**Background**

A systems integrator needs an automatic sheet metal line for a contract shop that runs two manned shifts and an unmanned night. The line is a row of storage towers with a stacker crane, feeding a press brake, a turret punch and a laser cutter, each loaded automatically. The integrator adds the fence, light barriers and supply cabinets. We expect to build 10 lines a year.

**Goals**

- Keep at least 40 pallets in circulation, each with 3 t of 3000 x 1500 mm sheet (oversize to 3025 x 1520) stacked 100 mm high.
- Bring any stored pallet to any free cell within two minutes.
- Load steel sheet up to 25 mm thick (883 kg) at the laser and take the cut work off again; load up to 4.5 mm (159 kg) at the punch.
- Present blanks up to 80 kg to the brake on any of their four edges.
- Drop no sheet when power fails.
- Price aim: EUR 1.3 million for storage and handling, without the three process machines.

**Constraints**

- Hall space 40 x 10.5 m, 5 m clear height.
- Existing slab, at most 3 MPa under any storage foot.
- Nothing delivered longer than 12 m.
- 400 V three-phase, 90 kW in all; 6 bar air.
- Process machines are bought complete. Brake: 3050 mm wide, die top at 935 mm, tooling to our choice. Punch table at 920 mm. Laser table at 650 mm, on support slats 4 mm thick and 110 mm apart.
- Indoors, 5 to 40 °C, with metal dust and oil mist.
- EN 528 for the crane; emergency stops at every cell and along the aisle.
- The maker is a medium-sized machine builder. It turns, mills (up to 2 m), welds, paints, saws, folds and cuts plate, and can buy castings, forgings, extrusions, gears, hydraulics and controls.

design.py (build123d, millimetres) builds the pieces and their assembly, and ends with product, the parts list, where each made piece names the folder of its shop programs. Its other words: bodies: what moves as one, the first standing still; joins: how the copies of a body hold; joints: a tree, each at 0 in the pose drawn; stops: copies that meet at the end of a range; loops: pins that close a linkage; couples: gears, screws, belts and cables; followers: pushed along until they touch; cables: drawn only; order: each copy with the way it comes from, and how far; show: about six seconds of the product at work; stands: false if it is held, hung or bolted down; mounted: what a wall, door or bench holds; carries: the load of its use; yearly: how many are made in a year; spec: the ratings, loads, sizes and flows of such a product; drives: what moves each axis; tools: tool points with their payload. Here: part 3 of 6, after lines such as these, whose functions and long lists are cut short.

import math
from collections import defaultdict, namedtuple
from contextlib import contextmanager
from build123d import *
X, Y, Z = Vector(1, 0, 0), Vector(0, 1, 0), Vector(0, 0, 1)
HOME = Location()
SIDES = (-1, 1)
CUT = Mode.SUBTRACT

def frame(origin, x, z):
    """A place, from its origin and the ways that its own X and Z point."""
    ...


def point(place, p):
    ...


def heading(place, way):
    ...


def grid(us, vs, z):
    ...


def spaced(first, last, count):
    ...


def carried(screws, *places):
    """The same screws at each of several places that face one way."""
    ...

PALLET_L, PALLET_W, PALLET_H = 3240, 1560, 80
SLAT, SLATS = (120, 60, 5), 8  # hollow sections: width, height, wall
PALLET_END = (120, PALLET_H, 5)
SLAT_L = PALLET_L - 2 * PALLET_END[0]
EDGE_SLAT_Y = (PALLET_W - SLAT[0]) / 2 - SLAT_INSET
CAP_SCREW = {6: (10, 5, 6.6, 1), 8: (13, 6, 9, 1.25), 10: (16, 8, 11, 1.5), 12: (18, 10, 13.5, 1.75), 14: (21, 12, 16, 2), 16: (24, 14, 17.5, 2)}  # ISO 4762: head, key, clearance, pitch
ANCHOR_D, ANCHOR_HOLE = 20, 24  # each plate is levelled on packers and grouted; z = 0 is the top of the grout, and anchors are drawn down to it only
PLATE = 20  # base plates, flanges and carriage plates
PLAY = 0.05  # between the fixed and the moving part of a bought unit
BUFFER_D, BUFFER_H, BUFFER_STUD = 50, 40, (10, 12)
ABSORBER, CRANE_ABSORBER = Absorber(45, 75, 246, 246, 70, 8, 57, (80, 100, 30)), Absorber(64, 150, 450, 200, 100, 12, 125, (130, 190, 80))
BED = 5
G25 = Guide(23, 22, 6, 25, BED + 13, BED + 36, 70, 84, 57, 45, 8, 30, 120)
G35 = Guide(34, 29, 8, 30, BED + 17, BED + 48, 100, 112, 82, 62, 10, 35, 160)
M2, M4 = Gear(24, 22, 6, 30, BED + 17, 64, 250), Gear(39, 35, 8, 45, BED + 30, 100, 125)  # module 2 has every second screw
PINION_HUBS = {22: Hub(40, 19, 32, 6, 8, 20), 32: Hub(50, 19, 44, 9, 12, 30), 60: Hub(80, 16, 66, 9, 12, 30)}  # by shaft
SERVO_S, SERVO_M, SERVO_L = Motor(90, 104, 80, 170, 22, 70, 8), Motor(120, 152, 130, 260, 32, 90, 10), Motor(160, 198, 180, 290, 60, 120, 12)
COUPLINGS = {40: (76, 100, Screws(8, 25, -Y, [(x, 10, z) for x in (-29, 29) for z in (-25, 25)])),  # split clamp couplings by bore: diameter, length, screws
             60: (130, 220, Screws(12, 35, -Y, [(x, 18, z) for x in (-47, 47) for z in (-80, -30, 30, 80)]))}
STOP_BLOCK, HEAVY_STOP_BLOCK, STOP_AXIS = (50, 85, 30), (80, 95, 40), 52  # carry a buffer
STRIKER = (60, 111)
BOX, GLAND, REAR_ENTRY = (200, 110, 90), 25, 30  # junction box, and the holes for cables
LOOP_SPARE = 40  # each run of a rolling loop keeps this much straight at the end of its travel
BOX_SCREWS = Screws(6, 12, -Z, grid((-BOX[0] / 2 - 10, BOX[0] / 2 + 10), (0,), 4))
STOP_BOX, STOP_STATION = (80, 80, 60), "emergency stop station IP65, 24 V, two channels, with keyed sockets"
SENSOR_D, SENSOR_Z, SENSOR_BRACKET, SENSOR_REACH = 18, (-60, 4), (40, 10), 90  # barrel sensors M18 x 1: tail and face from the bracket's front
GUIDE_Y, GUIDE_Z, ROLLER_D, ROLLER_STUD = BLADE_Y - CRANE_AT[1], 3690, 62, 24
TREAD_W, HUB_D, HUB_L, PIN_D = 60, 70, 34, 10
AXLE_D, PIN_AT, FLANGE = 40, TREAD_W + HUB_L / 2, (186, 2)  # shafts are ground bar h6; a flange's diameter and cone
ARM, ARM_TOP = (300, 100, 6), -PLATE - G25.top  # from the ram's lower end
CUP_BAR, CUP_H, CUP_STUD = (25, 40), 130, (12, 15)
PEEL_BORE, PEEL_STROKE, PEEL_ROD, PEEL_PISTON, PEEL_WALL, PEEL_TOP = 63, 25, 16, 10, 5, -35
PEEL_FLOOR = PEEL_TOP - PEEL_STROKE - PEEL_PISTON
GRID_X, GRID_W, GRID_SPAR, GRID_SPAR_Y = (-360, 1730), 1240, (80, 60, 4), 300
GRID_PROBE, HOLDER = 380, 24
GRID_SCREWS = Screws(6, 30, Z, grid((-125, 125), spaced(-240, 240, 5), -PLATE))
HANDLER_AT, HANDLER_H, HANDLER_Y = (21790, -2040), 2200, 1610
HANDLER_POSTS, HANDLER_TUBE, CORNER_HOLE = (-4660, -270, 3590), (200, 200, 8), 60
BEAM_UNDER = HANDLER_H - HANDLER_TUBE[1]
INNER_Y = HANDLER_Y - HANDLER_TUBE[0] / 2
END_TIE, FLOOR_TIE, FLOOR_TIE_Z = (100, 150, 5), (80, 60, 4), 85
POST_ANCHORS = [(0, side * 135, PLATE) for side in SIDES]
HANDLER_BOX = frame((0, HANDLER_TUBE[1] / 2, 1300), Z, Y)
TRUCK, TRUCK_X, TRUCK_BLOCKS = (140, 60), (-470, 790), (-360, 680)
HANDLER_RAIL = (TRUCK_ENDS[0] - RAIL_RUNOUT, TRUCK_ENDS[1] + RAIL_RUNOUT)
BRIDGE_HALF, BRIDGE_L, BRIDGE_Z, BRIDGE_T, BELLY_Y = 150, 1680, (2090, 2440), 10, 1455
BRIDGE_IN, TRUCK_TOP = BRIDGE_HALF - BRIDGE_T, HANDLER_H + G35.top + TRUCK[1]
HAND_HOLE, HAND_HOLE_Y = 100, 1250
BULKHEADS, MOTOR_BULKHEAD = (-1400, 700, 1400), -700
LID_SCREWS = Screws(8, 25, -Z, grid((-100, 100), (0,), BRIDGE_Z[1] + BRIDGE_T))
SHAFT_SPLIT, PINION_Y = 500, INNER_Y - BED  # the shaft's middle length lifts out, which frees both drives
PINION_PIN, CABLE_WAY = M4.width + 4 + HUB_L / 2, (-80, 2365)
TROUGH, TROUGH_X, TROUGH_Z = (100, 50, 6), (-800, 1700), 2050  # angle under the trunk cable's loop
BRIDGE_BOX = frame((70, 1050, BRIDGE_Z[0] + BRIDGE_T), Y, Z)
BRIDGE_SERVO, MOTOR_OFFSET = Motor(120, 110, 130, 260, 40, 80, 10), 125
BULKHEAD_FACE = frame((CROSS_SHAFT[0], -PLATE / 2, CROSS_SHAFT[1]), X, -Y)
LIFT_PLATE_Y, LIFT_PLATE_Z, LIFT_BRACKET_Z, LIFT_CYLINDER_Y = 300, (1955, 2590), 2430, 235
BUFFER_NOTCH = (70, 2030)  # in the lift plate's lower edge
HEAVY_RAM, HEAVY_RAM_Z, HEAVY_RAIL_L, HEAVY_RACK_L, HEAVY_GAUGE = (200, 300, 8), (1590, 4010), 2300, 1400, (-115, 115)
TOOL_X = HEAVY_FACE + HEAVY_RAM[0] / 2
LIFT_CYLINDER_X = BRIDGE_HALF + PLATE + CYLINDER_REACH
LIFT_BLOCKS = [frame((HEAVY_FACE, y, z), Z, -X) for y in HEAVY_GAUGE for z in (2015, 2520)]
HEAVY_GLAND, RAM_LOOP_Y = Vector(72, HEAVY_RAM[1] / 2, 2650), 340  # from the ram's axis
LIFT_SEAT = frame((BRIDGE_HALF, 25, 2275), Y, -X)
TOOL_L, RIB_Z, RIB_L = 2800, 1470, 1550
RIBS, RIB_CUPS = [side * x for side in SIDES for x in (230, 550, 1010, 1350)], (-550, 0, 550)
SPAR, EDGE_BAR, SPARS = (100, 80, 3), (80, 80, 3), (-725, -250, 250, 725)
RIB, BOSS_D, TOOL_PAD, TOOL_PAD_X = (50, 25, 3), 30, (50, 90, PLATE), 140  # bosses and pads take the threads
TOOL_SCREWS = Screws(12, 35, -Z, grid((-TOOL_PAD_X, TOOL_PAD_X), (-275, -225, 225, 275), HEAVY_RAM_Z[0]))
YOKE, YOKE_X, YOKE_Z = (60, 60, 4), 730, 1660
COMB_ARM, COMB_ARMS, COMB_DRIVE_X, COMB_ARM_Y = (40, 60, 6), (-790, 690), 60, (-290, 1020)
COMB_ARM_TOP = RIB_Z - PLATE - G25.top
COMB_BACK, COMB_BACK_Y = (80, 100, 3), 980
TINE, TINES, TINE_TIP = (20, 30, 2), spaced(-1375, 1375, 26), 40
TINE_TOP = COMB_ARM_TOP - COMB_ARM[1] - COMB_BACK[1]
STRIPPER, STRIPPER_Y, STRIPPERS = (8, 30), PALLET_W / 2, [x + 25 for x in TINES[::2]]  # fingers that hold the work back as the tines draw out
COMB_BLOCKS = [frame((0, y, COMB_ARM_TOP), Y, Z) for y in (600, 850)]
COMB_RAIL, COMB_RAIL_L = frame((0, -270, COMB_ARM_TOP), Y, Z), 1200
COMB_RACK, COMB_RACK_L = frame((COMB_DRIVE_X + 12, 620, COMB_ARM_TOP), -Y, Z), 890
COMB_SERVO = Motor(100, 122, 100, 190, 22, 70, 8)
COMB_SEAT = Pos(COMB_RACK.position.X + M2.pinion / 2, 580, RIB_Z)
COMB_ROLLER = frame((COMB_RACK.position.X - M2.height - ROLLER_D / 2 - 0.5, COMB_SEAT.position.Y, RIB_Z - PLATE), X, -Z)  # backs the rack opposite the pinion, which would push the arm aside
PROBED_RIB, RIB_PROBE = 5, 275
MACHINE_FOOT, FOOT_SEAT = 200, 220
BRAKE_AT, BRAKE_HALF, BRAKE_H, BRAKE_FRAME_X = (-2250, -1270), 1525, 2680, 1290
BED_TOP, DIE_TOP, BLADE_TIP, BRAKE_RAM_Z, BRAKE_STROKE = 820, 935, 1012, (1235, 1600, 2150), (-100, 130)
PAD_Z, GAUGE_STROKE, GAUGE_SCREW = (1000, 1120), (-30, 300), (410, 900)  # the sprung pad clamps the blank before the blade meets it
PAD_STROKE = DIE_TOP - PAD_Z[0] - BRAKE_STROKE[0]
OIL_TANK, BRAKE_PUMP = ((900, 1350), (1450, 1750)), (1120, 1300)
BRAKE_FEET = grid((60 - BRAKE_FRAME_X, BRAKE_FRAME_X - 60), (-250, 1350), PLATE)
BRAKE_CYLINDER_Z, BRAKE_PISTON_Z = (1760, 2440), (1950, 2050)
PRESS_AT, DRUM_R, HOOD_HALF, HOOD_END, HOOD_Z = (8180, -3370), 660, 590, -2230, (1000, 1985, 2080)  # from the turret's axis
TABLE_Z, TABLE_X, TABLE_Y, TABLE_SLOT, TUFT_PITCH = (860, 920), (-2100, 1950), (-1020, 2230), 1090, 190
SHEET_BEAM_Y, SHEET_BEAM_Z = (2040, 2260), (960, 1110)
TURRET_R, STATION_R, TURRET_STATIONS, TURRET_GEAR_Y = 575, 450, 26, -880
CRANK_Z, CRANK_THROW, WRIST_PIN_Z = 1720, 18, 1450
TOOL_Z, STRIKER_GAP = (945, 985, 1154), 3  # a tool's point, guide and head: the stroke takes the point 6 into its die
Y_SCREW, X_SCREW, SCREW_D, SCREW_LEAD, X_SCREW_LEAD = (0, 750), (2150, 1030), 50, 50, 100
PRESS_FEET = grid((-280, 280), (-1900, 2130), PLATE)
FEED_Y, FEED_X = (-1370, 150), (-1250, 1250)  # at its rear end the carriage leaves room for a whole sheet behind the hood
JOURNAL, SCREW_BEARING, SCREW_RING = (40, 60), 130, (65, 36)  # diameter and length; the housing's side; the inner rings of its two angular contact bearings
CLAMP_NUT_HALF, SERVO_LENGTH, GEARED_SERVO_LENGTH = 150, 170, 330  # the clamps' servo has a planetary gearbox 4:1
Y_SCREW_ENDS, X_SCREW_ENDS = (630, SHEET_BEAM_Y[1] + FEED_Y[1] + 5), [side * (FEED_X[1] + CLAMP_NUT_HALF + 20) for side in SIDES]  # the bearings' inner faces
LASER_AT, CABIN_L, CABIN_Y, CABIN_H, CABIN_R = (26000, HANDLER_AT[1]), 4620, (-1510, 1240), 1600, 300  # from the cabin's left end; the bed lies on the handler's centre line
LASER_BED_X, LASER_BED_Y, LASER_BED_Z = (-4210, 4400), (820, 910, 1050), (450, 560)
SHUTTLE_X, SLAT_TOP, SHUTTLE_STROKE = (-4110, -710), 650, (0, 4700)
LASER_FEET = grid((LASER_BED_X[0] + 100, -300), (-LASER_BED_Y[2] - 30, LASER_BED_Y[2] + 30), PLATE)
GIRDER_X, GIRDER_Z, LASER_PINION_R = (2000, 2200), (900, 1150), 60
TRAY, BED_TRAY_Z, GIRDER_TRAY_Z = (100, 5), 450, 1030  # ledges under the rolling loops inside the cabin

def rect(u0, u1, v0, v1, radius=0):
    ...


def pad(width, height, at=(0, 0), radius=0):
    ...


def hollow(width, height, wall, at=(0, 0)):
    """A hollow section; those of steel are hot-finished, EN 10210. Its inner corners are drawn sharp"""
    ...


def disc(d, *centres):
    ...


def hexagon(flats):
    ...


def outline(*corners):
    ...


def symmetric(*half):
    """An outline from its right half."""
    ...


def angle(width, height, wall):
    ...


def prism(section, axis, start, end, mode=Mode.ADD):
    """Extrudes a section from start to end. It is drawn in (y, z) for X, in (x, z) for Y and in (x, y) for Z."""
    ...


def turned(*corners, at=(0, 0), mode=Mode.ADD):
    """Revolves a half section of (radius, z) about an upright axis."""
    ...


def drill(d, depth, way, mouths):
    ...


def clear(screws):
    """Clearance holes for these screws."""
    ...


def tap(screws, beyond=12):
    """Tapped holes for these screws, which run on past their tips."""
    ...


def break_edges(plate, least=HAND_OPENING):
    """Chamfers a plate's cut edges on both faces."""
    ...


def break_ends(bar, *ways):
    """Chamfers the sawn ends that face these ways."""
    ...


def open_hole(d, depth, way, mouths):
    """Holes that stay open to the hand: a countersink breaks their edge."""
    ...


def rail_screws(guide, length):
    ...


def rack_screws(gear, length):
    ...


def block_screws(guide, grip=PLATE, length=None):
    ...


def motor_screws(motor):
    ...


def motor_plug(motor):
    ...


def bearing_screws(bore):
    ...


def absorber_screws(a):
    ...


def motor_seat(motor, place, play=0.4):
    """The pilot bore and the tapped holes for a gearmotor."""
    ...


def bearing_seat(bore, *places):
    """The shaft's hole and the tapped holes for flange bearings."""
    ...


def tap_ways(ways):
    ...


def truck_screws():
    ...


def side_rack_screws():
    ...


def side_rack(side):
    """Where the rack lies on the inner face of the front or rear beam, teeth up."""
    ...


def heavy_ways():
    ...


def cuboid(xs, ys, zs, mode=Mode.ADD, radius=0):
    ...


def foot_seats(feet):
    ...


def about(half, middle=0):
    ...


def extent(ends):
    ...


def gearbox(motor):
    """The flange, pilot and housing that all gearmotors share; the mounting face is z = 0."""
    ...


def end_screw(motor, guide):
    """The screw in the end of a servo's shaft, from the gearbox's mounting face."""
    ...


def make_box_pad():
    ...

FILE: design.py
def make_pump_pad():
    return make_box_pad()


def make_cup_frame_spar():
    with BuildPart() as spar:
        prism(hollow(*GRID_SPAR, (GRID_SPAR_Y, -PLATE - GRID_SPAR[1] / 2)), X, *GRID_X)
        break_ends(spar, -X, X)
    return spar.part


def make_cup_frame_plate():
    with BuildPart() as plate:
        prism(pad(ARM[0], 2 * GRID_SPAR_Y + 60, radius=10), Z, -PLATE, 0)
        clear(GRID_SCREWS)
        break_edges(plate)
    return plate.part


def cup_section(d, stem):
    """A cup's corners as (radius, z), from its stem round the lip to the axis."""
    r, lip = d / 2, -CUP_H
    return [(stem / 2, lip + 24), (0.75 * r, lip + 20), (0.8 * r, lip + 10), (r, lip), (r - 4, lip), (0.7 * r, lip + 7), (0, lip + 7)]


def make_suction_cup(d):
    stud, stem = CUP_STUD[0] / 2, 18
    with BuildPart() as cup:
        turned((0, CUP_STUD[1]), (stud, CUP_STUD[1]), (stud, 0), (stem / 2, 0), *cup_section(d, stem))
        prism(hexagon(HOLDER), Z, -40, 0)  # holder with the hose port
    return cup.part


def make_peel_cylinder():
    with BuildPart() as barrel:
        prism(disc(CUP_STUD[0]), Z, 0, CUP_STUD[1])
        prism(hexagon(HOLDER), Z, PEEL_TOP, 0)  # holder with the hose port
        prism(disc(PEEL_BORE + 2 * PEEL_WALL), Z, PEEL_FLOOR - PEEL_WALL, PEEL_TOP + PEEL_WALL)
        prism(disc(PEEL_BORE), Z, PEEL_FLOOR, PEEL_TOP, CUT)
        prism(disc(PEEL_ROD + 2 * PLAY), Z, PEEL_FLOOR - PEEL_WALL, PEEL_FLOOR, CUT)
    return barrel.part


def make_peel_cup(d):
    with BuildPart() as cup:  # with its piston and rod
        turned((0, PEEL_FLOOR), (PEEL_ROD / 2, PEEL_FLOOR), *cup_section(d, PEEL_ROD))
        prism(disc(PEEL_BORE - 2 * PLAY), Z, PEEL_FLOOR, PEEL_FLOOR + PEEL_PISTON)
    return cup.part


def make_sheet_probe():
    r, stud = HOLDER / 2, CUP_STUD[0] / 2
    with BuildPart() as probe:
        turned((0, CUP_STUD[1]), (stud, CUP_STUD[1]), (stud, 0), (r, 0), (r, -70), (21, -70), (21, -CUP_H), (0, -CUP_H))
    return probe.part


def make_vacuum_pump():
    with BuildPart() as pump:
        prism(pad(BOX[0] + 40, 60), Z, 0, 4)
        prism(rect(-BOX[0] / 2, -20, -50, 50, 8), Z, 4, BOX[2])
        prism(disc(BOX[2] - 4, (0, BOX[2] / 2)), X, -20, BOX[0] / 2)
        clear(BOX_SCREWS)
    return pump.part


# ---- Laser handler


def make_handler_post():
    with BuildPart() as post:
        prism(hollow(*HANDLER_TUBE), Z, PLATE, BEAM_UNDER)
        tap(carried(BOX_SCREWS, HANDLER_BOX))
        break_ends(post, Z)
    return post.part


def make_handler_foot():
    with BuildPart() as foot:
        prism(pad(HANDLER_TUBE[0] + 16, 342, radius=10), Z, 0, PLATE)
        drill(ANCHOR_HOLE, PLATE, -Z, POST_ANCHORS + [(0, 0, PLATE)])
        break_edges(foot)
    return foot.part


def make_handler_beam(start, end):
    with BuildPart() as beam:
        prism(hollow(*HANDLER_TUBE, (0, HANDLER_H - HANDLER_TUBE[1] / 2)), X, start, end)
        tap(carried(rail_screws(G35, extent(HANDLER_RAIL)), Pos(HANDLER_RAIL[0], 0, HANDLER_H)))
        for side in SIDES:
            screws = carried(side_rack_screws(), Pos(0, -side * HANDLER_Y) * side_rack(side))
            tap(screws)
            open_hole(screws.d, PLATE, screws.way, [(seat.X, -side * HANDLER_TUBE[0] / 2, seat.Z) for seat in screws.seats])
            open_hole(CORNER_HOLE, PLATE, Y * -side, grid(HANDLER_POSTS[::2], (side * HANDLER_TUBE[0] / 2,), HANDLER_H - HANDLER_TUBE[1] / 2))
        open_hole(CORNER_HOLE, PLATE, -Z, grid(HANDLER_POSTS[::2], (0,), HANDLER_H))
        break_ends(beam, -X, X)
    return beam.part


def make_handler_long_beam():
    return make_handler_beam(HANDLER_POSTS[0] - HANDLER_TUBE[0] / 2, HANDLER_POSTS[1])


def make_handler_short_beam():
    return make_handler_beam(HANDLER_POSTS[1], HANDLER_POSTS[2] + HANDLER_TUBE[0] / 2)


def make_handler_end_tie():
    with BuildPart() as tie:
        prism(hollow(*END_TIE, (0, BEAM_UNDER + 10)), Y, -INNER_Y, INNER_Y)
    return tie.part


def make_floor_tie(start, end):
    with BuildPart() as tie:
        prism(hollow(*FLOOR_TIE, (0, FLOOR_TIE_Z)), X, start + HANDLER_TUBE[0] / 2, end - HANDLER_TUBE[0] / 2)
    return tie.part


def make_long_floor_tie():
    return make_floor_tie(*HANDLER_POSTS[:2])


def make_short_floor_tie():
    return make_floor_tie(*HANDLER_POSTS[1:])


def make_cross_floor_tie():
    return make_floor_tie(-HANDLER_Y, HANDLER_Y)


def make_cable_trough():
    with BuildPart() as trough:
        prism(angle(*TROUGH), X, *TROUGH_X)
        break_ends(trough, -X, X)
    return trough.part


def make_bridge_pinion():
    with BuildPart() as pinion:
        prism(disc(M4.pinion), Z, 2, M4.width + 4)
        prism(disc(HUB_D), Z, 2, M4.width + 4 + HUB_L)
        prism(disc(AXLE_D), Z, 0, 100, CUT)
        prism(disc(PIN_D, (0, PINION_PIN)), Y, -HUB_D, HUB_D, CUT)
    return pinion.part


def make_bridge_cross_shaft():
    with BuildPart() as shaft:
        prism(disc(AXLE_D), Z, *about(SHAFT_SPLIT - 1))
        break_ends(shaft, -Z, Z)
    return shaft.part


def make_bridge_pinion_shaft():
    with BuildPart() as shaft:
        prism(disc(AXLE_D), Z, 3, PINION_Y - SHAFT_SPLIT - 1)
        prism(disc(PIN_D, (0, PINION_PIN)), Y, -HUB_D, HUB_D, CUT)
        break_ends(shaft, -Z, Z)
    return shaft.part


def make_bridge_truck():
    with BuildPart() as truck:
        prism(pad(*TRUCK, (0, TRUCK_TOP - TRUCK[1] / 2)), X, *TRUCK_X)
        clear(truck_screws())
        break_ends(truck, -X, X)
    return truck.part


def bridge_side():
    prism(symmetric((BELLY_Y, BRIDGE_Z[0]), (BELLY_Y, TRUCK_TOP - 40), (BELLY_Y + 40, TRUCK_TOP), (BRIDGE_L, TRUCK_TOP), (BRIDGE_L, BRIDGE_Z[1])), X, 0, BRIDGE_T)


def make_bridge_side():
    with BuildPart() as side:
        bridge_side()
        prism(disc(HAND_HOLE, *[(k * HAND_HOLE_Y, BRIDGE_Z[1] - HAND_HOLE) for k in SIDES]), X, 0, BRIDGE_T, CUT)
        prism(disc(22, *[(seat.Y, seat.Z) for seat in carried(motor_screws(SERVO_L), LIFT_SEAT).seats]), X, 0, BRIDGE_T, CUT)  # for the driver
        break_edges(side, least=0)
    return side.part


def make_bridge_ram_side():
    with BuildPart() as side:
        bridge_side()
        prism(pad(180, 250, (LIFT_SEAT.position.Y, LIFT_SEAT.position.Z), 10), X, 0, BRIDGE_T, CUT)
        break_edges(side)
    return side.part


def make_bridge_bottom():
    with BuildPart() as bottom:
        prism(pad(2 * BRIDGE_IN, 2 * BELLY_Y), Z, BRIDGE_Z[0], BRIDGE_Z[0] + BRIDGE_T)
        tap(carried(BOX_SCREWS, BRIDGE_BOX))
        break_edges(bottom)
    return bottom.part


def make_bridge_end_plate():
    with BuildPart() as plate:
        prism(rect(-BRIDGE_IN, BRIDGE_IN, TRUCK_TOP, BRIDGE_Z[1]), Y, BRIDGE_L - BRIDGE_T, BRIDGE_L)
        prism(disc(GLAND, CABLE_WAY), Y, BRIDGE_L - BRIDGE_T, BRIDGE_L, CUT)
    return plate.part


def make_bridge_lid():
    top = BRIDGE_Z[1] + BRIDGE_T
    with BuildPart() as lid:
        prism(pad(2 * BRIDGE_HALF - 2, 2 * BRIDGE_L, radius=5), Z, BRIDGE_Z[1], top)
        drill(HAND_HOLE, BRIDGE_T, -Z, grid((0,), (-HAND_HOLE_Y, 0, HAND_HOLE_Y), top))
        clear(carried(LID_SCREWS, *[Pos(0, y) for y in (*BULKHEADS, MOTOR_BULKHEAD)]))
        break_edges(lid)
    return lid.part

def bulkhead():
    prism(rect(-BRIDGE_IN, BRIDGE_IN, BRIDGE_Z[0] + BRIDGE_T, BRIDGE_Z[1]), Y, -PLATE / 2, PLATE / 2)
    prism(disc(60, CABLE_WAY), Y, -PLATE, PLATE, CUT)
    tap(LID_SCREWS, 8)


def make_bearing_bulkhead():
    with BuildPart() as plate:
        bulkhead()
        bearing_seat(AXLE_D, BULKHEAD_FACE)
        break_edges(plate)
    return plate.part


def make_motor_bulkhead():
    with BuildPart() as plate:
        bulkhead()
        motor_seat(BRIDGE_SERVO, BULKHEAD_FACE)
        break_edges(plate)
    return plate.part


def make_bridge_servo():
    motor, axis = BRIDGE_SERVO, (MOTOR_OFFSET, 0)
    tail = motor.height + motor.length
    with BuildPart() as servo:
        gearbox(motor)
        prism(rect(0, MOTOR_OFFSET + motor.box / 2, -motor.box / 2, motor.box / 2, 12), Z, 4, motor.height)
        prism(pad(motor.motor, motor.motor, axis, 14), Z, motor.height, tail - 35)  # stator and brake
        prism(disc(0.8 * motor.motor, axis), Z, tail - 35, tail)  # encoder
        prism(disc(28, axis), Z, tail, tail + 25)  # keyed hybrid plug
        prism(disc(motor.shaft + 20 + 2 * PLAY), Z, -5, motor.height, CUT)
        prism(disc(motor.shaft + 40 + 2 * PLAY), Z, 30 - PLAY, 70 + PLAY, CUT)
    return servo.part


def make_lift_plate():
    with BuildPart() as plate:
        prism(rect(-LIFT_PLATE_Y, LIFT_PLATE_Y, *LIFT_PLATE_Z, 10), X, BRIDGE_HALF, BRIDGE_HALF + PLATE)
        prism(rect(*about(BUFFER_NOTCH[0] / 2), 0, BUFFER_NOTCH[1], 5), X, BRIDGE_HALF, BRIDGE_HALF + PLATE, CUT)
        clear(carried(block_screws(G35), *LIFT_BLOCKS))
        motor_seat(SERVO_L, LIFT_SEAT)
        break_edges(plate)
    return plate.part


def make_laser_ram():
    with BuildPart() as ram:
        prism(hollow(*HEAVY_RAM, (TOOL_X, 0)), Z, *HEAVY_RAM_Z)
        tap_ways(heavy_ways())
        drill(GLAND, PLATE, -Y, [HEAVY_GLAND + X * TOOL_X])
        break_ends(ram, Z)
    return ram.part


def make_tool_flange():
    with BuildPart() as flange:
        prism(pad(330, 600, radius=10), Z, HEAVY_RAM_Z[0] - PLATE, HEAVY_RAM_Z[0])
        drill(HAND_HOLE, PLATE, -Z, [(0, 0, HEAVY_RAM_Z[0])])
        drill(16, PLATE, -Z, grid((LIFT_CYLINDER_X - TOOL_X,), (-LIFT_CYLINDER_Y, LIFT_CYLINDER_Y), HEAVY_RAM_Z[0]))
        clear(TOOL_SCREWS)
        break_edges(flange)
    return flange.part


def make_tool_spar():
    with BuildPart() as spar:
        prism(hollow(*SPAR, (0, RIB_Z + SPAR[1] / 2)), X, -TOOL_L / 2, TOOL_L / 2)
        break_ends(spar, -X, X)
    return spar.part


def make_tool_edge_bar():
    with BuildPart() as bar:
        prism(hollow(*EDGE_BAR, (0, RIB_Z + EDGE_BAR[1] / 2)), X, -TOOL_L / 2, TOOL_L / 2)
        break_ends(bar, -X, X)
    return bar.part


def make_tool_rib():
    with BuildPart() as rib:
        prism(hollow(*RIB, (0, -RIB[1] / 2)), X, *about(RIB_L / 2))
        drill(CAP_SCREW[CUP_STUD[0]][2], RIB[1] / 2, Z, grid([*RIB_CUPS, RIB_PROBE], (0,), -RIB[1]))
        break_ends(rib, -X, X)
    return rib.part


def make_cup_boss():
    with BuildPart() as boss:
        prism(disc(BOSS_D), Z, -CUP_BAR[1], -RIB[1])
        drill(CUP_STUD[0], CUP_BAR[1], -Z, [(0, 0, 0)])
    return boss.part


def make_tool_pad():
    with BuildPart() as seat:
        prism(pad(*TOOL_PAD[:2]), Z, RIB_Z + SPAR[1], RIB_Z + SPAR[1] + TOOL_PAD[2])
        tap(carried(TOOL_SCREWS, Pos(TOOL_PAD_X, SPARS[1])))
    return seat.part


def make_yoke_post():
    with BuildPart() as post:
        prism(hollow(*YOKE), Z, RIB_Z + SPAR[1], YOKE_Z)
    return post.part


def make_tool_yoke():
    with BuildPart() as yoke:
        prism(hollow(*YOKE, (0, YOKE_Z + YOKE[1] / 2)), Y, -RIB_L / 2, RIB_L / 2)
        break_ends(yoke, -Y, Y)
    return yoke.part


def make_comb_guide_plate():
    with BuildPart() as plate:
        prism(pad(COMB_ARM[0] + 2 * STOP_AXIS - STRIKER[0], 340, (0, SPARS[3]), 8), Z, RIB_Z - PLATE, RIB_Z)
        clear(carried(block_screws(G25), *COMB_BLOCKS))
        break_edges(plate)
    return plate.part


def make_comb_motor_plate():
    x, y, _ = COMB_SEAT.position
    with BuildPart() as plate:
        prism(rect(COMB_ROLLER.position.X - 30, x + 60, y - 75, SPARS[3] + 30, 8), Z, RIB_Z - PLATE, RIB_Z)
        motor_seat(COMB_SERVO, COMB_SEAT)
        drill(ROLLER_STUD, PLATE, Z, [COMB_ROLLER.position])  # H7
    return plate.part


def make_comb_guide_arm():
    with BuildPart() as arm:
        prism(hollow(*COMB_ARM, (0, COMB_ARM_TOP - COMB_ARM[1] / 2)), Y, *COMB_ARM_Y)
        tap(carried(rail_screws(G25, COMB_RAIL_L), COMB_RAIL))
        break_ends(arm, -Y, Y)
    return arm.part


def make_comb_drive_arm():
    with BuildPart() as arm:
        prism(hollow(*COMB_ARM, (COMB_DRIVE_X, COMB_ARM_TOP - COMB_ARM[1] / 2)), Y, *COMB_ARM_Y)
        tap(carried(rack_screws(M2, COMB_RACK_L), COMB_RACK))
        break_ends(arm, -Y, Y)
    return arm.part


def make_comb_back():
    with BuildPart() as back:
        prism(hollow(*COMB_BACK, (COMB_BACK_Y, TINE_TOP + COMB_BACK[1] / 2)), X, -TOOL_L / 2, TOOL_L / 2)
        break_ends(back, -X, X)
    return back.part


def make_tine():
    root, low = COMB_ARM_Y[1] + 15, TINE_TOP - TINE[1]
    with BuildPart() as tine:
        prism(hollow(*TINE, (0, TINE_TOP - TINE[1] / 2)), Y, TINE_TIP, root)
        prism(outline((TINE_TIP, low), (TINE_TIP + TINE[1], TINE_TOP), (TINE_TIP, TINE_TOP)), X, *about(TINE[0]), CUT)
    return tine.part


def make_stripper():
    root, back, top, tip = SPARS[3] + EDGE_BAR[0] / 2, STRIPPER_Y + STRIPPER[1], RIB_Z + EDGE_BAR[1] - 5, TINE_TOP - TINE[1] + 3
    with BuildPart() as finger:
        prism(outline((root, top), (root, RIB_Z + 5), (STRIPPER_Y, RIB_Z + 5), (STRIPPER_Y, tip + 15), (STRIPPER_Y + 10, tip), (back, tip), (back, top)), X, *about(STRIPPER[0] / 2))
        break_edges(finger)
    return finger.part


# ---- Press brake


def make_machine_foot():
    with BuildPart() as foot:
        prism(pad(MACHINE_FOOT, MACHINE_FOOT), Z, 0, PLATE)
        drill(ANCHOR_HOLE, PLATE, -Z, [(0, 0, PLATE)])
    return foot.part


def make_press_brake_frame():
    side = outline((-350, 0), (1450, 0), (1450, 1950), (650, BRAKE_H), (130, BRAKE_H), (130, 1500), (400, 1400), (400, 800), (50, 700), (50, 160), (-350, 80))
    with BuildPart() as body:
        for k in SIDES:
            prism(side, X, *about(30, k * BRAKE_FRAME_X))
        cuboid(about(BRAKE_HALF), about(50), (0, BED_TOP))  # bed
        cuboid(about(BRAKE_FRAME_X), (130, 220), (1900, BRAKE_H - 160))  # crown
        cuboid(about(BRAKE_FRAME_X), *OIL_TANK)
        for k in SIDES:  # ways of the back gauge
            cuboid((k * (BRAKE_FRAME_X - 70), k * BRAKE_FRAME_X), (GAUGE_SCREW[0], GAUGE_SCREW[1] - 60), (DIE_TOP - 100, DIE_TOP - 60 - PLAY))
        prism(outline((0, 560), (GAUGE_SCREW[1] + 170, 700), (GAUGE_SCREW[1] + 170, DIE_TOP - 95), (GAUGE_SCREW[1], DIE_TOP - 95), (0, 700)), X, *about(65))  # bears its motor
        prism(outline((-70, 2080), (-45, 2080), (-45, BRAKE_H - 170), (220, BRAKE_H - 170), (220, BRAKE_H - 150), (-70, BRAKE_H - 150)), X, *about(BRAKE_FRAME_X - 130))  # fascia
        cuboid(about(BRAKE_FRAME_X), (-70, 220), (BRAKE_H - 170, BRAKE_H - 150))
        prism(disc(50, *[(x, BRAKE_H - 210) for x in about(1000)]), Y, -70, -45, CUT)  # lifting holes
        foot_seats(BRAKE_FEET)
    return body.part


def make_cylinder_cover(hand):
    plan = lambda wall: outline(*[(hand * x, y) for x, y in ((1040, -70), (1040, wall - 170), (1400, wall - 170), (1480 - wall, wall - 155), (1540 - wall, wall - 110), (1540 - wall, 130), (1320, 130), (1320, -70))])
    with BuildPart() as cover:
        prism(plan(0), Z, 1590, 2700)
        prism(plan(6), Z, 1590, 2530, CUT)
        cuboid((hand * 1000, hand * 1410), (-200, 200), (2540, 2700), CUT)
        cuboid((hand * 1000, hand * 1110), (-200, 200), (1590, 1780), CUT)
    return cover.part


def make_press_brake_apron():
    with BuildPart() as apron:
        cuboid(about(BRAKE_HALF - 30), (-56, -50), (170, BED_TOP - 40))
    return apron.part


def make_press_brake_die():
    with BuildPart() as die:
        prism(outline((-50, BED_TOP), (50, BED_TOP), (50, BED_TOP + 15), (10, BED_TOP + 15), (10, DIE_TOP), (-35, DIE_TOP), (-35, BED_TOP + 55), (-50, BED_TOP + 55)), X, *about(BRAKE_HALF))  # a wiping die: the blank stays level in the gripper
    return die.part


def make_press_brake_punch():
    with BuildPart() as punch:
        prism(outline((-36, PAD_Z[1] - 20), (12, PAD_Z[1] - 20), (12, BLADE_TIP), (36, BLADE_TIP), (36, BRAKE_RAM_Z[0]), (-36, BRAKE_RAM_Z[0])), X, *about(BRAKE_HALF))
        cuboid(about(BRAKE_HALF), (-30, 12), (BLADE_TIP, PAD_Z[1] + PAD_STROKE + 1), CUT)
    return punch.part


def make_press_brake_pad():
    with BuildPart() as holder:
        cuboid(about(BRAKE_HALF), (PLAY - 30, 12 - PLAY), PAD_Z)
    return holder.part


def make_press_brake_ram():
    low, shoulder, top = BRAKE_RAM_Z
    with BuildPart() as ram:
        prism(symmetric((BRAKE_HALF, low), (BRAKE_HALF, shoulder), (1140, shoulder), (1140, top)), Y, *about(40))
    return ram.part


def make_press_brake_cylinder():
    low, high = (end + stroke for end, stroke in zip(BRAKE_PISTON_Z, BRAKE_STROKE))
    with BuildPart() as cylinder:
        cuboid(about(120), about(130), BRAKE_CYLINDER_Z, radius=30)
        prism(disc(120 + 2 * PLAY), Z, BRAKE_CYLINDER_Z[0], low, CUT)
        prism(disc(180 + 2 * PLAY), Z, low, high, CUT)
    return cylinder.part


def make_press_brake_piston():
    with BuildPart() as piston:
        prism(disc(120), Z, BRAKE_RAM_Z[1], BRAKE_PISTON_Z[0])
        prism(disc(180), Z, *BRAKE_PISTON_Z)
    return piston.part


def make_press_brake_pump():
    with BuildPart() as pump:
        prism(disc(260, BRAKE_PUMP), X, -250, 250)
        prism(disc(150, BRAKE_PUMP), X, -480, -250)
        cuboid(about(150), about(110, BRAKE_PUMP[0]), (BRAKE_PUMP[1], OIL_TANK[1][0]))
    return pump.part


def make_press_brake_cabinet():
    xs = (BRAKE_FRAME_X - 280, BRAKE_FRAME_X - 30)
    with BuildPart() as cabinet:
        cuboid(xs, (850, 1250), (400, 1400))
        cuboid((xs[0] + 6, xs[1]), (856, 1244), (406, 1394), CUT)
    return cabinet.part


def make_back_gauge():
    with BuildPart() as gauge:
        cuboid(about(BRAKE_FRAME_X - 30 - PLAY), (450, 530), (DIE_TOP - 60, DIE_TOP))
        for side in SIDES:
            cuboid(about(25, side * 1200), (70, 530), (DIE_TOP, DIE_TOP + 30))
            cuboid(about(25, side * 500), (70, 530), (DIE_TOP - 20, DIE_TOP + 8))  # low fingers for a short edge
        prism(disc(50 + 2 * PLAY, (0, DIE_TOP - 30)), Y, *GAUGE_SCREW, CUT)
    return gauge.part


# ---- Turret punch


def make_punch_press_frame():
    nose, back, tail = STATION_R + 130, HOOD_END - 20, Y_SCREW_ENDS[1] + JOURNAL[1]
    with BuildPart() as body:
        prism(outline((back, 0), (TABLE_Y[1], 0), (TABLE_Y[1], 640), (-1250, 640), (-1250, 1290), (nose, 1290), (nose, 1930), (back, 1930)), X, *about(250))
        cuboid(about(170), (back + 100, nose - 80), (1370, 1930), CUT)  # room for the ram's drive
        cuboid(about(170), (300, TABLE_Y[1] - 100), (0, 560), CUT)
        for ys in ((-1610, -980), (-370, 170), (1500, 2000)):  # feet
            cuboid(about(720), ys, (0, 50))
        for y in (-500, 520, 2000):  # outriggers under the table
            prism(symmetric((250, 300), (1900, 580), (1900, TABLE_Z[0]), (1800, TABLE_Z[0]), (1800, 640)) if y > 0 else symmetric((250, 300), (700, 580), (700, TABLE_Z[0]), (620, TABLE_Z[0]), (620, 640)), Y, y - 60, y)
        for ys in ((Y_SCREW_ENDS[0] - JOURNAL[1] - SERVO_LENGTH, Y_SCREW_ENDS[0]), (Y_SCREW_ENDS[1], tail)):  # pads for the ball screw's motor and bearings
            cuboid(about(SCREW_BEARING / 2), ys, (640, Y_SCREW[1] - SCREW_BEARING / 2))
        for side in SIDES:  # guideways
            cuboid(about(50, side * TABLE_SLOT), (460, SHEET_BEAM_Y[1] + FEED_Y[1]), (600, 700))
        prism(disc(100 + 2 * PLAY, (0, STATION_R)), Z, 1280, 1380, CUT)
        cuboid(about(SCREW_BEARING / 2), (TABLE_Y[1], tail), (560, 640))
        prism(disc(GLAND, (0, CRANK_Z)), Y, back, back + 100, CUT)
        foot_seats(PRESS_FEET)
    return body.part


def hood_body(wall, low, mode):
    """The drum over the turret, and the back that falls away from it in an arc."""
    r, half, end = DRUM_R - wall, HOOD_HALF - wall, HOOD_END - wall
    with BuildPart() as body:
        prism(disc(2 * r), Z, low, HOOD_Z[2] - wall)
        cuboid(about(half), (end, 0), (low, HOOD_Z[2] - wall))
        with BuildSketch(Plane.YZ):
            with BuildLine():
                crown = TangentArc((-300, HOOD_Z[2] - wall), (end, HOOD_Z[1] - wall), tangent=(-1, 0))
                Polyline(crown @ 1, (end, HOOD_Z[2] + 10), (-300, HOOD_Z[2] + 10), crown @ 0)
            make_face()
        extrude(amount=DRUM_R, both=True, mode=CUT)
    add(body.part, mode=mode)


def make_punch_press_hood():
    with BuildPart() as hood:
        hood_body(0, HOOD_Z[0], Mode.ADD)
        hood_body(5, HOOD_Z[0] - 5, CUT)
        prism(symmetric((250, 1930), (250, 700), (HOOD_HALF, 700), (HOOD_HALF, HOOD_Z[1])), Y, HOOD_END - 5, HOOD_END)
    return hood.part


def make_side_panel(hand):
    x = hand * HOOD_HALF
    with BuildPart() as panel:
        prism(outline((-420, HOOD_Z[0]), (-420, 2030), (HOOD_END - 25, 1965), (HOOD_END - 25, 700), (TABLE_Y[0] - 330, 700), (TABLE_Y[0] - 30, HOOD_Z[0])), X, x, x + hand * 20)
        cuboid((x, x - hand * 110), (HOOD_END - 25, HOOD_END - 5), (700, 1965))
        fillet(panel.edges().filter_by(Axis.Z).group_by(Axis.Y)[0].sort_by(Axis.X)[-(hand > 0)], 18)
    return panel.part


def make_punch_press_cabinet():
    xs, ys = (-212, 594), (HOOD_END - 300, HOOD_END - 26)
    with BuildPart() as cabinet:
        cuboid(xs, ys, (0, 1950))
        cuboid(about(200), (ys[1], HOOD_END - 20), (200, 1800))
        cuboid((xs[0] + 8, xs[1] - 8), (ys[0] + 8, ys[1] - 8), (0, 1942), CUT)
        cuboid(about(3, 80), about(4, ys[0]), (0, 1950), CUT)  # seam between the doors
        prism(disc(GLAND, (0, CRANK_Z)), Y, ys[1] - 10, HOOD_END, CUT)
    return cabinet.part


def make_punch_press_table():
    (left, right), (front, rear) = TABLE_X, TABLE_Y
    windows = [(-330, 330, front, 0), (720, right, -630, 20), *[(*about(65, side * TABLE_SLOT), 500, rear) for side in SIDES]]
    spots = [(left + 90 + TUFT_PITCH * (i + j % 2 / 2), front + 90 + TUFT_PITCH * j) for j in range(17) for i in range(21)]
    tufts = [(x, y) for x, y in spots if x < right - 40 and math.hypot(x, y) > DRUM_R and not any(a - 40 < x < b + 40 and c - 40 < y < d + 40 for a, b, c, d in windows)]
    with BuildPart() as table:
        cuboid(TABLE_X, TABLE_Y, TABLE_Z)
        prism(disc(2 * TURRET_R + 20), Z, *TABLE_Z, CUT)
        for window in windows:
            prism(rect(*window), Z, *TABLE_Z, CUT)
        with BuildSketch(Plane.XY.offset(TABLE_Z[1])):  # pockets of the brush tufts
            with Locations(*tufts):
                RegularPolygon(28, 6)
        extrude(amount=-20, mode=CUT)
    return table.part


def make_sheet_carriage():
    with BuildPart() as carriage:
        cuboid((TABLE_X[0] + 30, TABLE_X[1] - 30), SHEET_BEAM_Y, SHEET_BEAM_Z)
        cuboid((TABLE_X[0] + 50, TABLE_X[1] - 50), about(95, X_SCREW[0]), (SHEET_BEAM_Z[0], SHEET_BEAM_Z[1] - 15), CUT)
        cuboid(about(TABLE_SLOT + 50), SHEET_BEAM_Y, (700 + PLAY, 800))  # yoke with the ball nut
        for side in SIDES:
            cuboid(about(50, side * TABLE_SLOT), (SHEET_BEAM_Y[1] - 15, SHEET_BEAM_Y[1]), (800, SHEET_BEAM_Z[0]))
            cuboid(about(50, side * TABLE_SLOT), SHEET_BEAM_Y, (800, TABLE_Z[1]))
        prism(disc(SCREW_D + 2 * PLAY, Y_SCREW), Y, *SHEET_BEAM_Y, CUT)
    return carriage.part


def make_sheet_clamps():
    low = TABLE_Z[1] + 3
    with BuildPart() as slide:
        cuboid(about(CLAMP_NUT_HALF), about(95 - PLAY, X_SCREW[0]), (low, SHEET_BEAM_Z[1] - 15 - PLAY))
        cuboid(about(620), (SHEET_BEAM_Y[0] - 60, X_SCREW[0]), (low, SHEET_BEAM_Z[0] - 3))
        for x in (-560, 0, 560):
            prism(outline(*[(SHEET_BEAM_Y[0] - u, low + v) for u, v in ((100, 0), (5, 0), (5, 45), (60, 45), (100, 20))]), X, *about(45, x))  # low enough to pass between the turrets
        prism(disc(SCREW_D + 2 * PLAY, X_SCREW), X, *about(CLAMP_NUT_HALF), CUT)
    return slide.part


def make_punch_press_servo(length=SERVO_LENGTH):
    with BuildPart() as servo:
        cuboid(about(65), about(65), (0, length), radius=14)
        prism(disc(30 + 2 * PLAY), Z, 0, 120, CUT)
    return servo.part


def make_ball_screw(length):
    with BuildPart() as screw:
        prism(disc(SCREW_D), Z, -length, -1)
        prism(disc(30), Z, -1, 119)
    return screw.part


def make_feed_screw(ends):
    """From its motor's face, with a journal at each end."""
    d, length = JOURNAL
    with BuildPart() as screw:
        prism(disc(SCREW_D), Z, -extent(ends) - length, -length)
        prism(disc(d), Z, -extent(ends) - 2 * length, -1)
        prism(disc(30), Z, -1, 119)
    return screw.part


def make_feed_bearing():
    with BuildPart() as housing:
        cuboid(about(SCREW_BEARING / 2), about(SCREW_BEARING / 2), about(JOURNAL[1] / 2), radius=6)
        prism(disc(SCREW_D + 4), Z, *about(JOURNAL[1] / 2), CUT)
        prism(disc(SCREW_RING[0] + 2 * PLAY), Z, *about(SCREW_RING[1] / 2 + PLAY), CUT)
    return housing.part


def make_feed_bearing_inner_ring():
    d, length = JOURNAL
    with BuildPart() as ring:  # both rings, their spacer and the lock nut are drawn as one
        prism(disc(SCREW_RING[0]), Z, *about(SCREW_RING[1] / 2))
        prism(disc(SCREW_D), Z, -length / 2, length / 2 - 2)
        prism(disc(d), Z, *about(length / 2), CUT)
    return ring.part


def make_turret_drive_shaft():
    with BuildPart() as shaft:
        prism(disc(30), Z, 691, 1289)
        for z in (820, 1020):
            prism(disc(2 * (-TURRET_GEAR_Y - TURRET_R - PLAY)), Z, z, z + 30)
    return shaft.part


def turret_stations():
    """Stations of three sizes in turn, as (diameter, places)."""
    places = [(STATION_R * math.sin(a), STATION_R * math.cos(a)) for a in spaced(0, math.tau, TURRET_STATIONS + 1)[:-1]]
    return [(48, places[0::2]), (89, places[1::4]), (126, places[3::4])]


def punch_tools(d, places):
    point_z, guide_z, head_z = TOOL_Z
    prism(disc(d, *places), Z, guide_z, head_z)
    prism(disc(0.7 * d - 0.4, *places), Z, point_z, guide_z)


def make_upper_turret():
    """All tools but the one under the striker are drawn as part of it"""
    with BuildPart() as turret:
        prism(disc(2 * TURRET_R), Z, TOOL_Z[1], 1075)
        prism(disc(260), Z, 1075, 1290 - PLAY)
        for d, places in turret_stations():
            punch_tools(d, places)
        prism(disc(turret_stations()[0][0] + 2 * PLAY, (0, STATION_R)), Z, TOOL_Z[0], TOOL_Z[2], CUT)
    return turret.part


def make_punch_tool():
    with BuildPart() as tool:  # with its guide, stripper and lifting spring
        punch_tools(turret_stations()[0][0], [(0, STATION_R)])
    return tool.part


def make_lower_turret():
    with BuildPart() as turret:
        prism(disc(2 * TURRET_R), Z, 820, TABLE_Z[1] - 2)
        prism(disc(260), Z, 640 + PLAY, 820)
        for d, places in turret_stations():
            prism(disc(0.7 * d, *places), Z, 820, TABLE_Z[1], CUT)
    return turret.part


def make_ram_servo():
    with BuildPart() as servo:
        prism(pad(340, 340, (0, CRANK_Z), 50), Y, -300, STATION_R - 100)
        prism(disc(100 + 2 * PLAY, (0, CRANK_Z)), Y, -200, STATION_R, CUT)
    return servo.part


def make_crankshaft():
    with BuildPart() as crank:
        prism(disc(100, (0, CRANK_Z)), Y, -199, STATION_R + 49)
        prism(disc(170, (0, CRANK_Z + CRANK_THROW)), Y, *about(30, STATION_R))
    return crank.part


def make_connecting_rod():
    eye = (0, CRANK_Z + CRANK_THROW)
    with BuildPart() as rod:
        for section in (disc(240, eye), rect(-35, 35, WRIST_PIN_Z, CRANK_Z), disc(84, (0, WRIST_PIN_Z))):
            prism(section, Y, *about(20, STATION_R))
        for section in (disc(170 + 4 * PLAY, eye), disc(44 + 4 * PLAY, (0, WRIST_PIN_Z))):
            prism(section, Y, *about(20, STATION_R), CUT)
    return rod.part


def make_striker_ram():
    with BuildPart() as ram:
        prism(disc(100, (0, STATION_R)), Z, TOOL_Z[2] + STRIKER_GAP, WRIST_PIN_Z + 40)
        cuboid(about(60), about(20 + PLAY, STATION_R), about(45, WRIST_PIN_Z), CUT)
        prism(disc(44, (0, WRIST_PIN_Z)), Y, *about(30, STATION_R))
    return ram.part


# ---- Laser cutter


def make_laser_bed():
    (start, end), (inner, ledge, outer), (low, top) = LASER_BED_X, LASER_BED_Y, LASER_BED_Z
    with BuildPart() as bed:
        prism(symmetric((outer, 0), (outer, top), (ledge, top), (ledge, low), (inner, low), (inner, 10)), X, start, end)
        for side in SIDES:
            prism(outline((start + 250, 0), (-2050, 0), (-2250, 330), (-1000, 330), (-1000, 410), (start + 250, 410)), Y, side * (inner + 30), side * outer, CUT)
            cuboid((0, end), (side * (inner + 15), side * (outer - 15)), (15, low - 15), CUT)
        for x in (start + 40, end - 40):
            cuboid(about(40, x), about(ledge), (top - 250, top))
        cuboid((CABIN_R, end), (outer, outer + TRAY[0]), (BED_TRAY_Z - TRAY[1], BED_TRAY_Z))
        foot_seats(LASER_FEET)
    return bed.part


def cabin_plan(wall):
    with BuildSketch() as plan:
        add(rect(wall, CABIN_L - wall, CABIN_Y[0] + wall, CABIN_Y[1] - wall))
        fillet(plan.vertices().group_by(Axis.X)[0], CABIN_R - wall)
    return plan.sketch


def make_laser_cabin():
    with BuildPart() as cabin:
        prism(cabin_plan(0), Z, 0, CABIN_H)
        for wall, mode in ((0, Mode.ADD), (4, CUT)):  # the control column at the front corner
            prism(outline((CABIN_L - 10, 0), (5180 - wall, 0), (4870 - wall, CABIN_H - wall), (CABIN_L - 10, CABIN_H - wall)), Y, CABIN_Y[0] + wall, CABIN_Y[0] + 560 - wall, mode)
        prism(cabin_plan(4), Z, 0, CABIN_H - 4, CUT)
        cuboid((-1, 60), about(LASER_BED_Y[2]), (0, 800), CUT)  # the shuttle's gate
        cuboid((330, CABIN_L - 200), (CABIN_Y[0] + 250, CABIN_Y[1] - 250), about(10, CABIN_H), CUT)
        prism(rect(900, 4380, 920, 1200), Y, *about(10, CABIN_Y[0]), CUT)
    return cabin.part


def make_laser_roof():
    with BuildPart() as roof:
        cuboid((170, CABIN_L - 50), (CABIN_Y[0] + 110, CABIN_Y[1] - 110), (CABIN_H, CABIN_H + 5))
    return roof.part


def make_laser_window():
    with BuildPart() as window:
        prism(rect(860, 4420, 890, 1230), Y, CABIN_Y[0] - 8, CABIN_Y[0])
    return window.part


def make_laser_skirt():
    with BuildPart() as skirt:
        prism(rect(CABIN_R, 4710, 10, 750), Y, CABIN_Y[0] - 5, CABIN_Y[0])
    return skirt.part


def make_laser_control_pendant():
    y = CABIN_Y[1] - 280
    with BuildPart() as pendant:
        prism(disc(110, (4500, y)), Z, CABIN_H + 5, CABIN_H + 90)
        prism(outline((4470, CABIN_H + 60), (4540, CABIN_H + 60), (4880, 2010), (4880, 1850), (4920, 1850), (4920, 2070), (4870, 2070)), Y, *about(20, y))
        cuboid((4870, 4930), about(230, y), (1500, 1850), radius=10)  # screen
        cuboid((4870, 5080), about(230, y), (1470, 1500), radius=10)  # keyboard
    return pendant.part


def make_shuttle_table():
    low, ys = LASER_BED_Z[0] + PLAY, about(LASER_BED_Y[1] - PLAY)
    with BuildPart() as table:
        cuboid(SHUTTLE_X, ys, (low, LASER_BED_Z[1]))
        cuboid((SHUTTLE_X[0] + 60, SHUTTLE_X[1] - 60), about(850), (low + 5, SLAT_TOP), CUT)
        with BuildSketch(Plane.XY.offset(low)):  # support slats, between which the tines pass
            with Locations((sum(SHUTTLE_X) / 2, 0)), GridLocations(TINES[1] - TINES[0], 1, 29, 1):
                Rectangle(4, 1720)
        extrude(amount=SLAT_TOP - low)
    return table.part


def make_laser_girder():
    outer = LASER_BED_Y[2] + 10
    with BuildPart() as girder:
        prism(hollow(GIRDER_X[1] - GIRDER_X[0], GIRDER_Z[1] - GIRDER_Z[0], 12, (sum(GIRDER_X) / 2, sum(GIRDER_Z) / 2)), Y, *about(outer))
        for side in SIDES:
            prism(outline((1850, LASER_BED_Z[1] + PLAY), (2350, LASER_BED_Z[1] + PLAY), (GIRDER_X[1], GIRDER_Z[0] + 5), (GIRDER_X[0], GIRDER_Z[0] + 5)), Y, side * (LASER_BED_Y[1] + 10), side * outer)
        cuboid((GIRDER_X[1], GIRDER_X[1] + TRAY[0]), about(outer), (GIRDER_TRAY_Z - TRAY[1], GIRDER_TRAY_Z))
    return girder.part


def make_laser_slide():
    x, z = GIRDER_X[0] - PLAY, GIRDER_Z[1] + PLAY
    with BuildPart() as slide:
        prism(outline((1950, GIRDER_Z[0] + 10), (x, GIRDER_Z[0] + 10), (x, z), (GIRDER_X[1] + 10, z), (GIRDER_X[1] + 10, 1190), (1950, 1190)), Y, *about(180))
    return slide.part


def make_cutting_head():
    with BuildPart() as head:
        cuboid((1830, 1950 - PLAY), about(60), (850, 1400), radius=8)
        turned((0, 720), (5, 720), (22, 770), (45, 800), (45, 850), (0, 850), at=(1890, 0))
    return head.part


def make_laser_cutter_servo():
    with BuildPart() as servo:
        cuboid(about(50), about(50), (0, 220), radius=12)
        prism(disc(30 + 2 * PLAY), Z, 0, 120, CUT)
    return servo.part


def make_laser_cutter_pinion():
    with BuildPart() as pinion:
        prism(disc(2 * (LASER_PINION_R - PLAY)), Z, -40, -2)
        prism(disc(30), Z, -2, 119)
    return pinion.part


# ======== Assembly

PLACES, BODIES = defaultdict(list), {"floor": []}
JOINS, JOINTS, COUPLES, FOLLOWERS, LOOPS, STOPS, DRIVES, TOOLS, CABLES, ORDER, MOUNTED = ([] for _ in range(11))
station = [(HOME, "floor", ORDER)]  # the frame, the body and the list of steps in hand


def triple(v):
    return [round(c, 4) + 0.0 for c in v]


def here(p):
    return triple(point(station[-1][0], p))


def toward(way):
    return triple(heading(station[-1][0], way))


def step(copy, come, travel, path):
    return {"put": [copy], "path": [toward(move) for move in path]} if path else {"put": [copy], "from": toward(come), "travel": travel}


@contextmanager
def at(place=HOME, body=None):
    """Works in a sub-assembly's own frame, or on another body."""
    base, owner, steps = station[-1]
    station.append((base * place, body or owner, steps))
    yield
    station.pop()


@contextmanager
def aside(name, come=Z, travel=300, path=None):
    """Builds a group on the bench, and brings it in as one."""
    base, owner, steps = station[-1]
    group = {"group": name, "steps": []}
    station.append((base, owner, group["steps"]))
    yield
    station.pop()
    ORDER.append(group)
    steps.append(step("@" + name, come, travel, path))


def put(name, place=HOME, come=Z, travel=100, body=None, along=False, path=None, **joins):
    """Adds one copy, its step and its joins (weld=[copies] and so on). along: in the same step as the copy before."""
    base, owner, steps = station[-1]
    PLACES[name].append(base * place)
    copy = f"{name}-{len(PLACES[name])}"
    BODIES.setdefault(body or owner, []).append(copy)
    if along:
        steps[-1]["put"].append(copy)
    else:
        steps.append(step(copy, come, travel, path))
    JOINS.extend([copy, other, kind] for kind, others in joins.items() for other in others)
    return copy


def several(name, places, come=Z, travel=100, **words):
    return [put(name, place, come, travel, along=k > 0, **words) for k, place in enumerate(places)]


def fasten(screws, room=5, sideways=None):
    places, travel = [Location(Plane(seat, z_dir=-screws.way)) for seat in screws.seats], screws.length + screws.d + room
    several(f"Screw M{screws.d}x{screws.length}", places, -screws.way, travel, path=sideways and (screws.way * -travel, sideways))


def fasten_rail(screws, blocks, push):
    """Screws a rail down at its far end, pushes its blocks there, and screws down the rest."""
    seats = sorted(screws.seats, key=lambda seat: -seat.dot(push))
    free = len(seats) * 2 // 5
    fasten(screws._replace(seats=seats[:free]))
    fasten(screws._replace(seats=seats[free:]))
    station[-1][2][-1]["aside"] = {block: toward(push) for block in blocks}


def anchor(plates, seats, sideways=None):
    """Anchors base plates to the slab."""
    MOUNTED.extend([*plates, *several("Anchor", [Pos(*seat) for seat in seats], travel=PLATE + 5, path=sideways and (Z * (PLATE + 5), sideways))])


def buffer(seat, way, name="Buffer"):
    return put(name, Location(Plane(seat, z_dir=way)), way, 25)


def joint(name, kind, moves, origin, axis, span=None, on=None, **words):
    JOINTS.append({"name": name, "type": kind, "on": on or station[-1][1], "moves": moves, "at": here(origin), "axis": toward(axis), **({"range": list(span)} if span else {}), **words})


def stops(name, span, low, high):
    STOPS.extend({"joint": name, "at": end, "between": list(pair)} for end, pair in zip(span, (low, high)))


def drive(name, motor, rated, speed, overload=2.5, brake=True):
    DRIVES.append({"joint": name, "by": list(motor), "rated": round(rated), "peak": round(rated * overload), "speed": speed, "brake": brake})


def pallet(place, supports, come=Y, travel=PALLET_W + 100):
    """A welded pallet, whose top face lies at the place given."""
    rows = [place * Pos(0, y, -SLAT[1] / 2) for y in spaced(-EDGE_SLAT_Y, EDGE_SLAT_Y, SLATS)]
    with aside(f"pallet {len(PLACES['Pallet end']) // 2 + 1}", come, travel):
        left = put("Pallet end", place * Pos(-(SLAT_L + PALLET_END[0]) / 2, 0, -PALLET_H / 2), rests=supports[:1])
        slats = several("Pallet slat", rows[1:-1], X, weld=[left]) + several("Pallet edge slat", (rows[0], rows[-1]), X, weld=[left])
        put("Pallet end", place * Pos((SLAT_L + PALLET_END[0]) / 2, 0, -PALLET_H / 2) * Rot(Z=180), X, weld=slats, rests=supports[1:])


def lay(name, place, screws):
    """Screws down a rail, a rack or a box."""
    copy = put(name, place, heading(place, Z), 50)
    fasten(carried(screws, place))
    return copy


def pour(name, place):
    copy = put(name + " bed", place)
    station[-1][2][-1] = {"put": [copy], "in_place": "poured"}


def bed_down(name, place, screws):
    """Aligns a rail or a rack on its bed, and screws it down."""
    pour(name, place)
    return lay(name, place, screws)


def grommet(mouth, out, wall, name="Grommet", path=None):
    put(name, Location(Plane(mouth, z_dir=out)), out, 15, path=path, press=[wall])


def button_box(place, name="Supply box", button="Stop button", size=BOX):
    put(name, place, heading(place, Z), 50)
    put(button, place * Pos(0, 0, size[2]), along=True)
    fasten(carried(BOX_SCREWS, place))


def stop_box(place):
    """An emergency stop station, upright; gives the socket under it."""
    button_box(place, "Stop box", "Stop box button", STOP_BOX)
    return point(place, (-STOP_BOX[0] / 2, 0, STOP_BOX[2] / 2))


def absorber(tip, name="Shock absorber", a=ABSORBER):
    copy = put(name, tip, heading(tip, X), a.length - a.seat + 20)
    fasten(carried(absorber_screws(a), tip))
    return copy


def sensor_bracket(place, base):
    put("Sensor bracket", place, heading(place, X), 30, weld=[base])


def sensor(name, place):
    put(name, place, heading(place, -Z), 20)


def sensor_lead(place):
    """The first two corners of a sensor's cable."""
    return [point(place, (0, 0, SENSOR_Z[0] - out)) for out in (0, 25)]


def stop_blocks(places, on, name=None):
    """Blocks for buffers; each place is STOP_AXIS below a buffer's tip, with X the way that it faces."""
    name = name or ("Buffer block" if station[-1][1] == "floor" else "Orange buffer block")
    return [put(name, place, heading(place, Z), 30, weld=[copy]) for place, copy in zip(places, on)]


def buffers(places, name="Buffer"):
    return [buffer(point(place, (-BUFFER_H, 0, STOP_AXIS)), heading(place, X), name) for place in places]


def rolling(axis, radius, way):
    """Degrees about the axis for each mm that a wheel rolls this way; radius points from the contact to its middle."""
    return round(math.degrees(radius.cross(way).dot(axis) / radius.length ** 2), 5)

def rack_drive(axis, name, motor, guide, gear, seat, rack, mesh, way, path=None):
    """A servo gearmotor on its plate. mesh: from the pinion to the rack; way: how the pinion moves along the rack."""
    out, body, screw = heading(seat, Z), axis + " pinion", end_screw(motor, guide)
    end = seat * frame(screw.seats[0], X, -Z)
    with aside(axis + " drive", out, guide.top + PLATE + 10, path):
        case = put(name + " servo", seat)
        shaft = put(name + " servo shaft", seat, body=body, along=True)
        pinion = put(f"Pinion {gear.pinion} bore {motor.shaft}", seat * Pos(0, 0, BED - PLATE - guide.top), -out, 60, body=body)
        put(f"End washer {PINION_HUBS[motor.shaft].washer}", end, -out, 20, body=body)
        put(f"Sunk screw M{screw.d}x{screw.length}", end, -out, screw.length + 5, body=body)
    fasten(carried(motor_screws(motor), seat))
    joint(body, "hinge", body, seat.position, out)
    COUPLES.append({"follows": body, "drive": axis, "ratio": rolling(out, -mesh * (gear.pinion / 2), way), "between": [pinion, rack], "unit": True})
    return case, shaft


def bearing(bore, place, shaft, body, travel):
    put(f"Flange bearing {bore}", place, heading(place, Z), travel)
    put(f"Bearing inner ring {bore}", place, body=body, along=True, clamp=[shaft])
    fasten(carried(bearing_screws(bore), place), 100)


def close_coupling(name, bore, place, shafts, body):
    with at(place, body):
        put(name + " coupling cap", come=Y, clamp=shafts)
        fasten(COUPLINGS[bore][2])


def following(name):
    """The name that the next copy of a piece will take."""
    return f"{name}-{len(PLACES[name]) + 1}"


def on(p, way, body=None):
    return [body or station[-1][1], here(p), toward(way)]


def plug(motor, seat, lead=90):
    """The last two corners of a motor's cable."""
    return [point(seat, Vector(motor_plug(motor)) + X * out) for out in (lead, 0)]


def cable(d, *through, finish="black rubber"):
    CABLES.append({"d": d, "finish": finish, "through": list(through)})


def run(d, *corners, body=None):
    """The points of a cable that is clipped along these corners, with bends of 3.5 diameters."""
    corners = [Vector(corner) for corner in corners]
    ways = [(b - a).normalized() for a, b in zip(corners, corners[1:])]
    points = [on(corners[0], ways[0], body)]
    for corner, before, after in zip(corners[1:], ways, ways[1:]):
        back = 3.5 * d * math.tan(math.radians(before.get_angle(after)) / 2)
        points += [on(corner - before * back, before, body), on(corner + after * back, after, body)]
    return [*points, on(corners[-1], ways[-1], body)]


def wire(d, *corners):
    cable(d, *run(d, *corners))


def rolling_loop(d, fixed, moving, axis, span):
    """Joins two clipped runs across a slide by two straights and a half circle, long enough for the slide's whole span."""
    (_, start, out), (body, end, back) = fixed[-1], moving[0]
    start, end, way = Vector(start), Vector(end), Vector(out)
    ahead = (end - start).dot(way)
    straights = max(abs(ahead + move * way.dot(Vector(toward(axis)))) for move in span) + 2 * LOOP_SPARE
    bend, across = start + way * ((straights + ahead) / 2), end - start - way * ahead
    apex = bend + across / 2 + way * (across.length / 2)
    cable(d, *fixed, [body, triple(bend), out], [body, triple(apex), triple(across.normalized())], [body, triple(bend + across), back], *moving)


POSTS, RUNNERS = [], {}
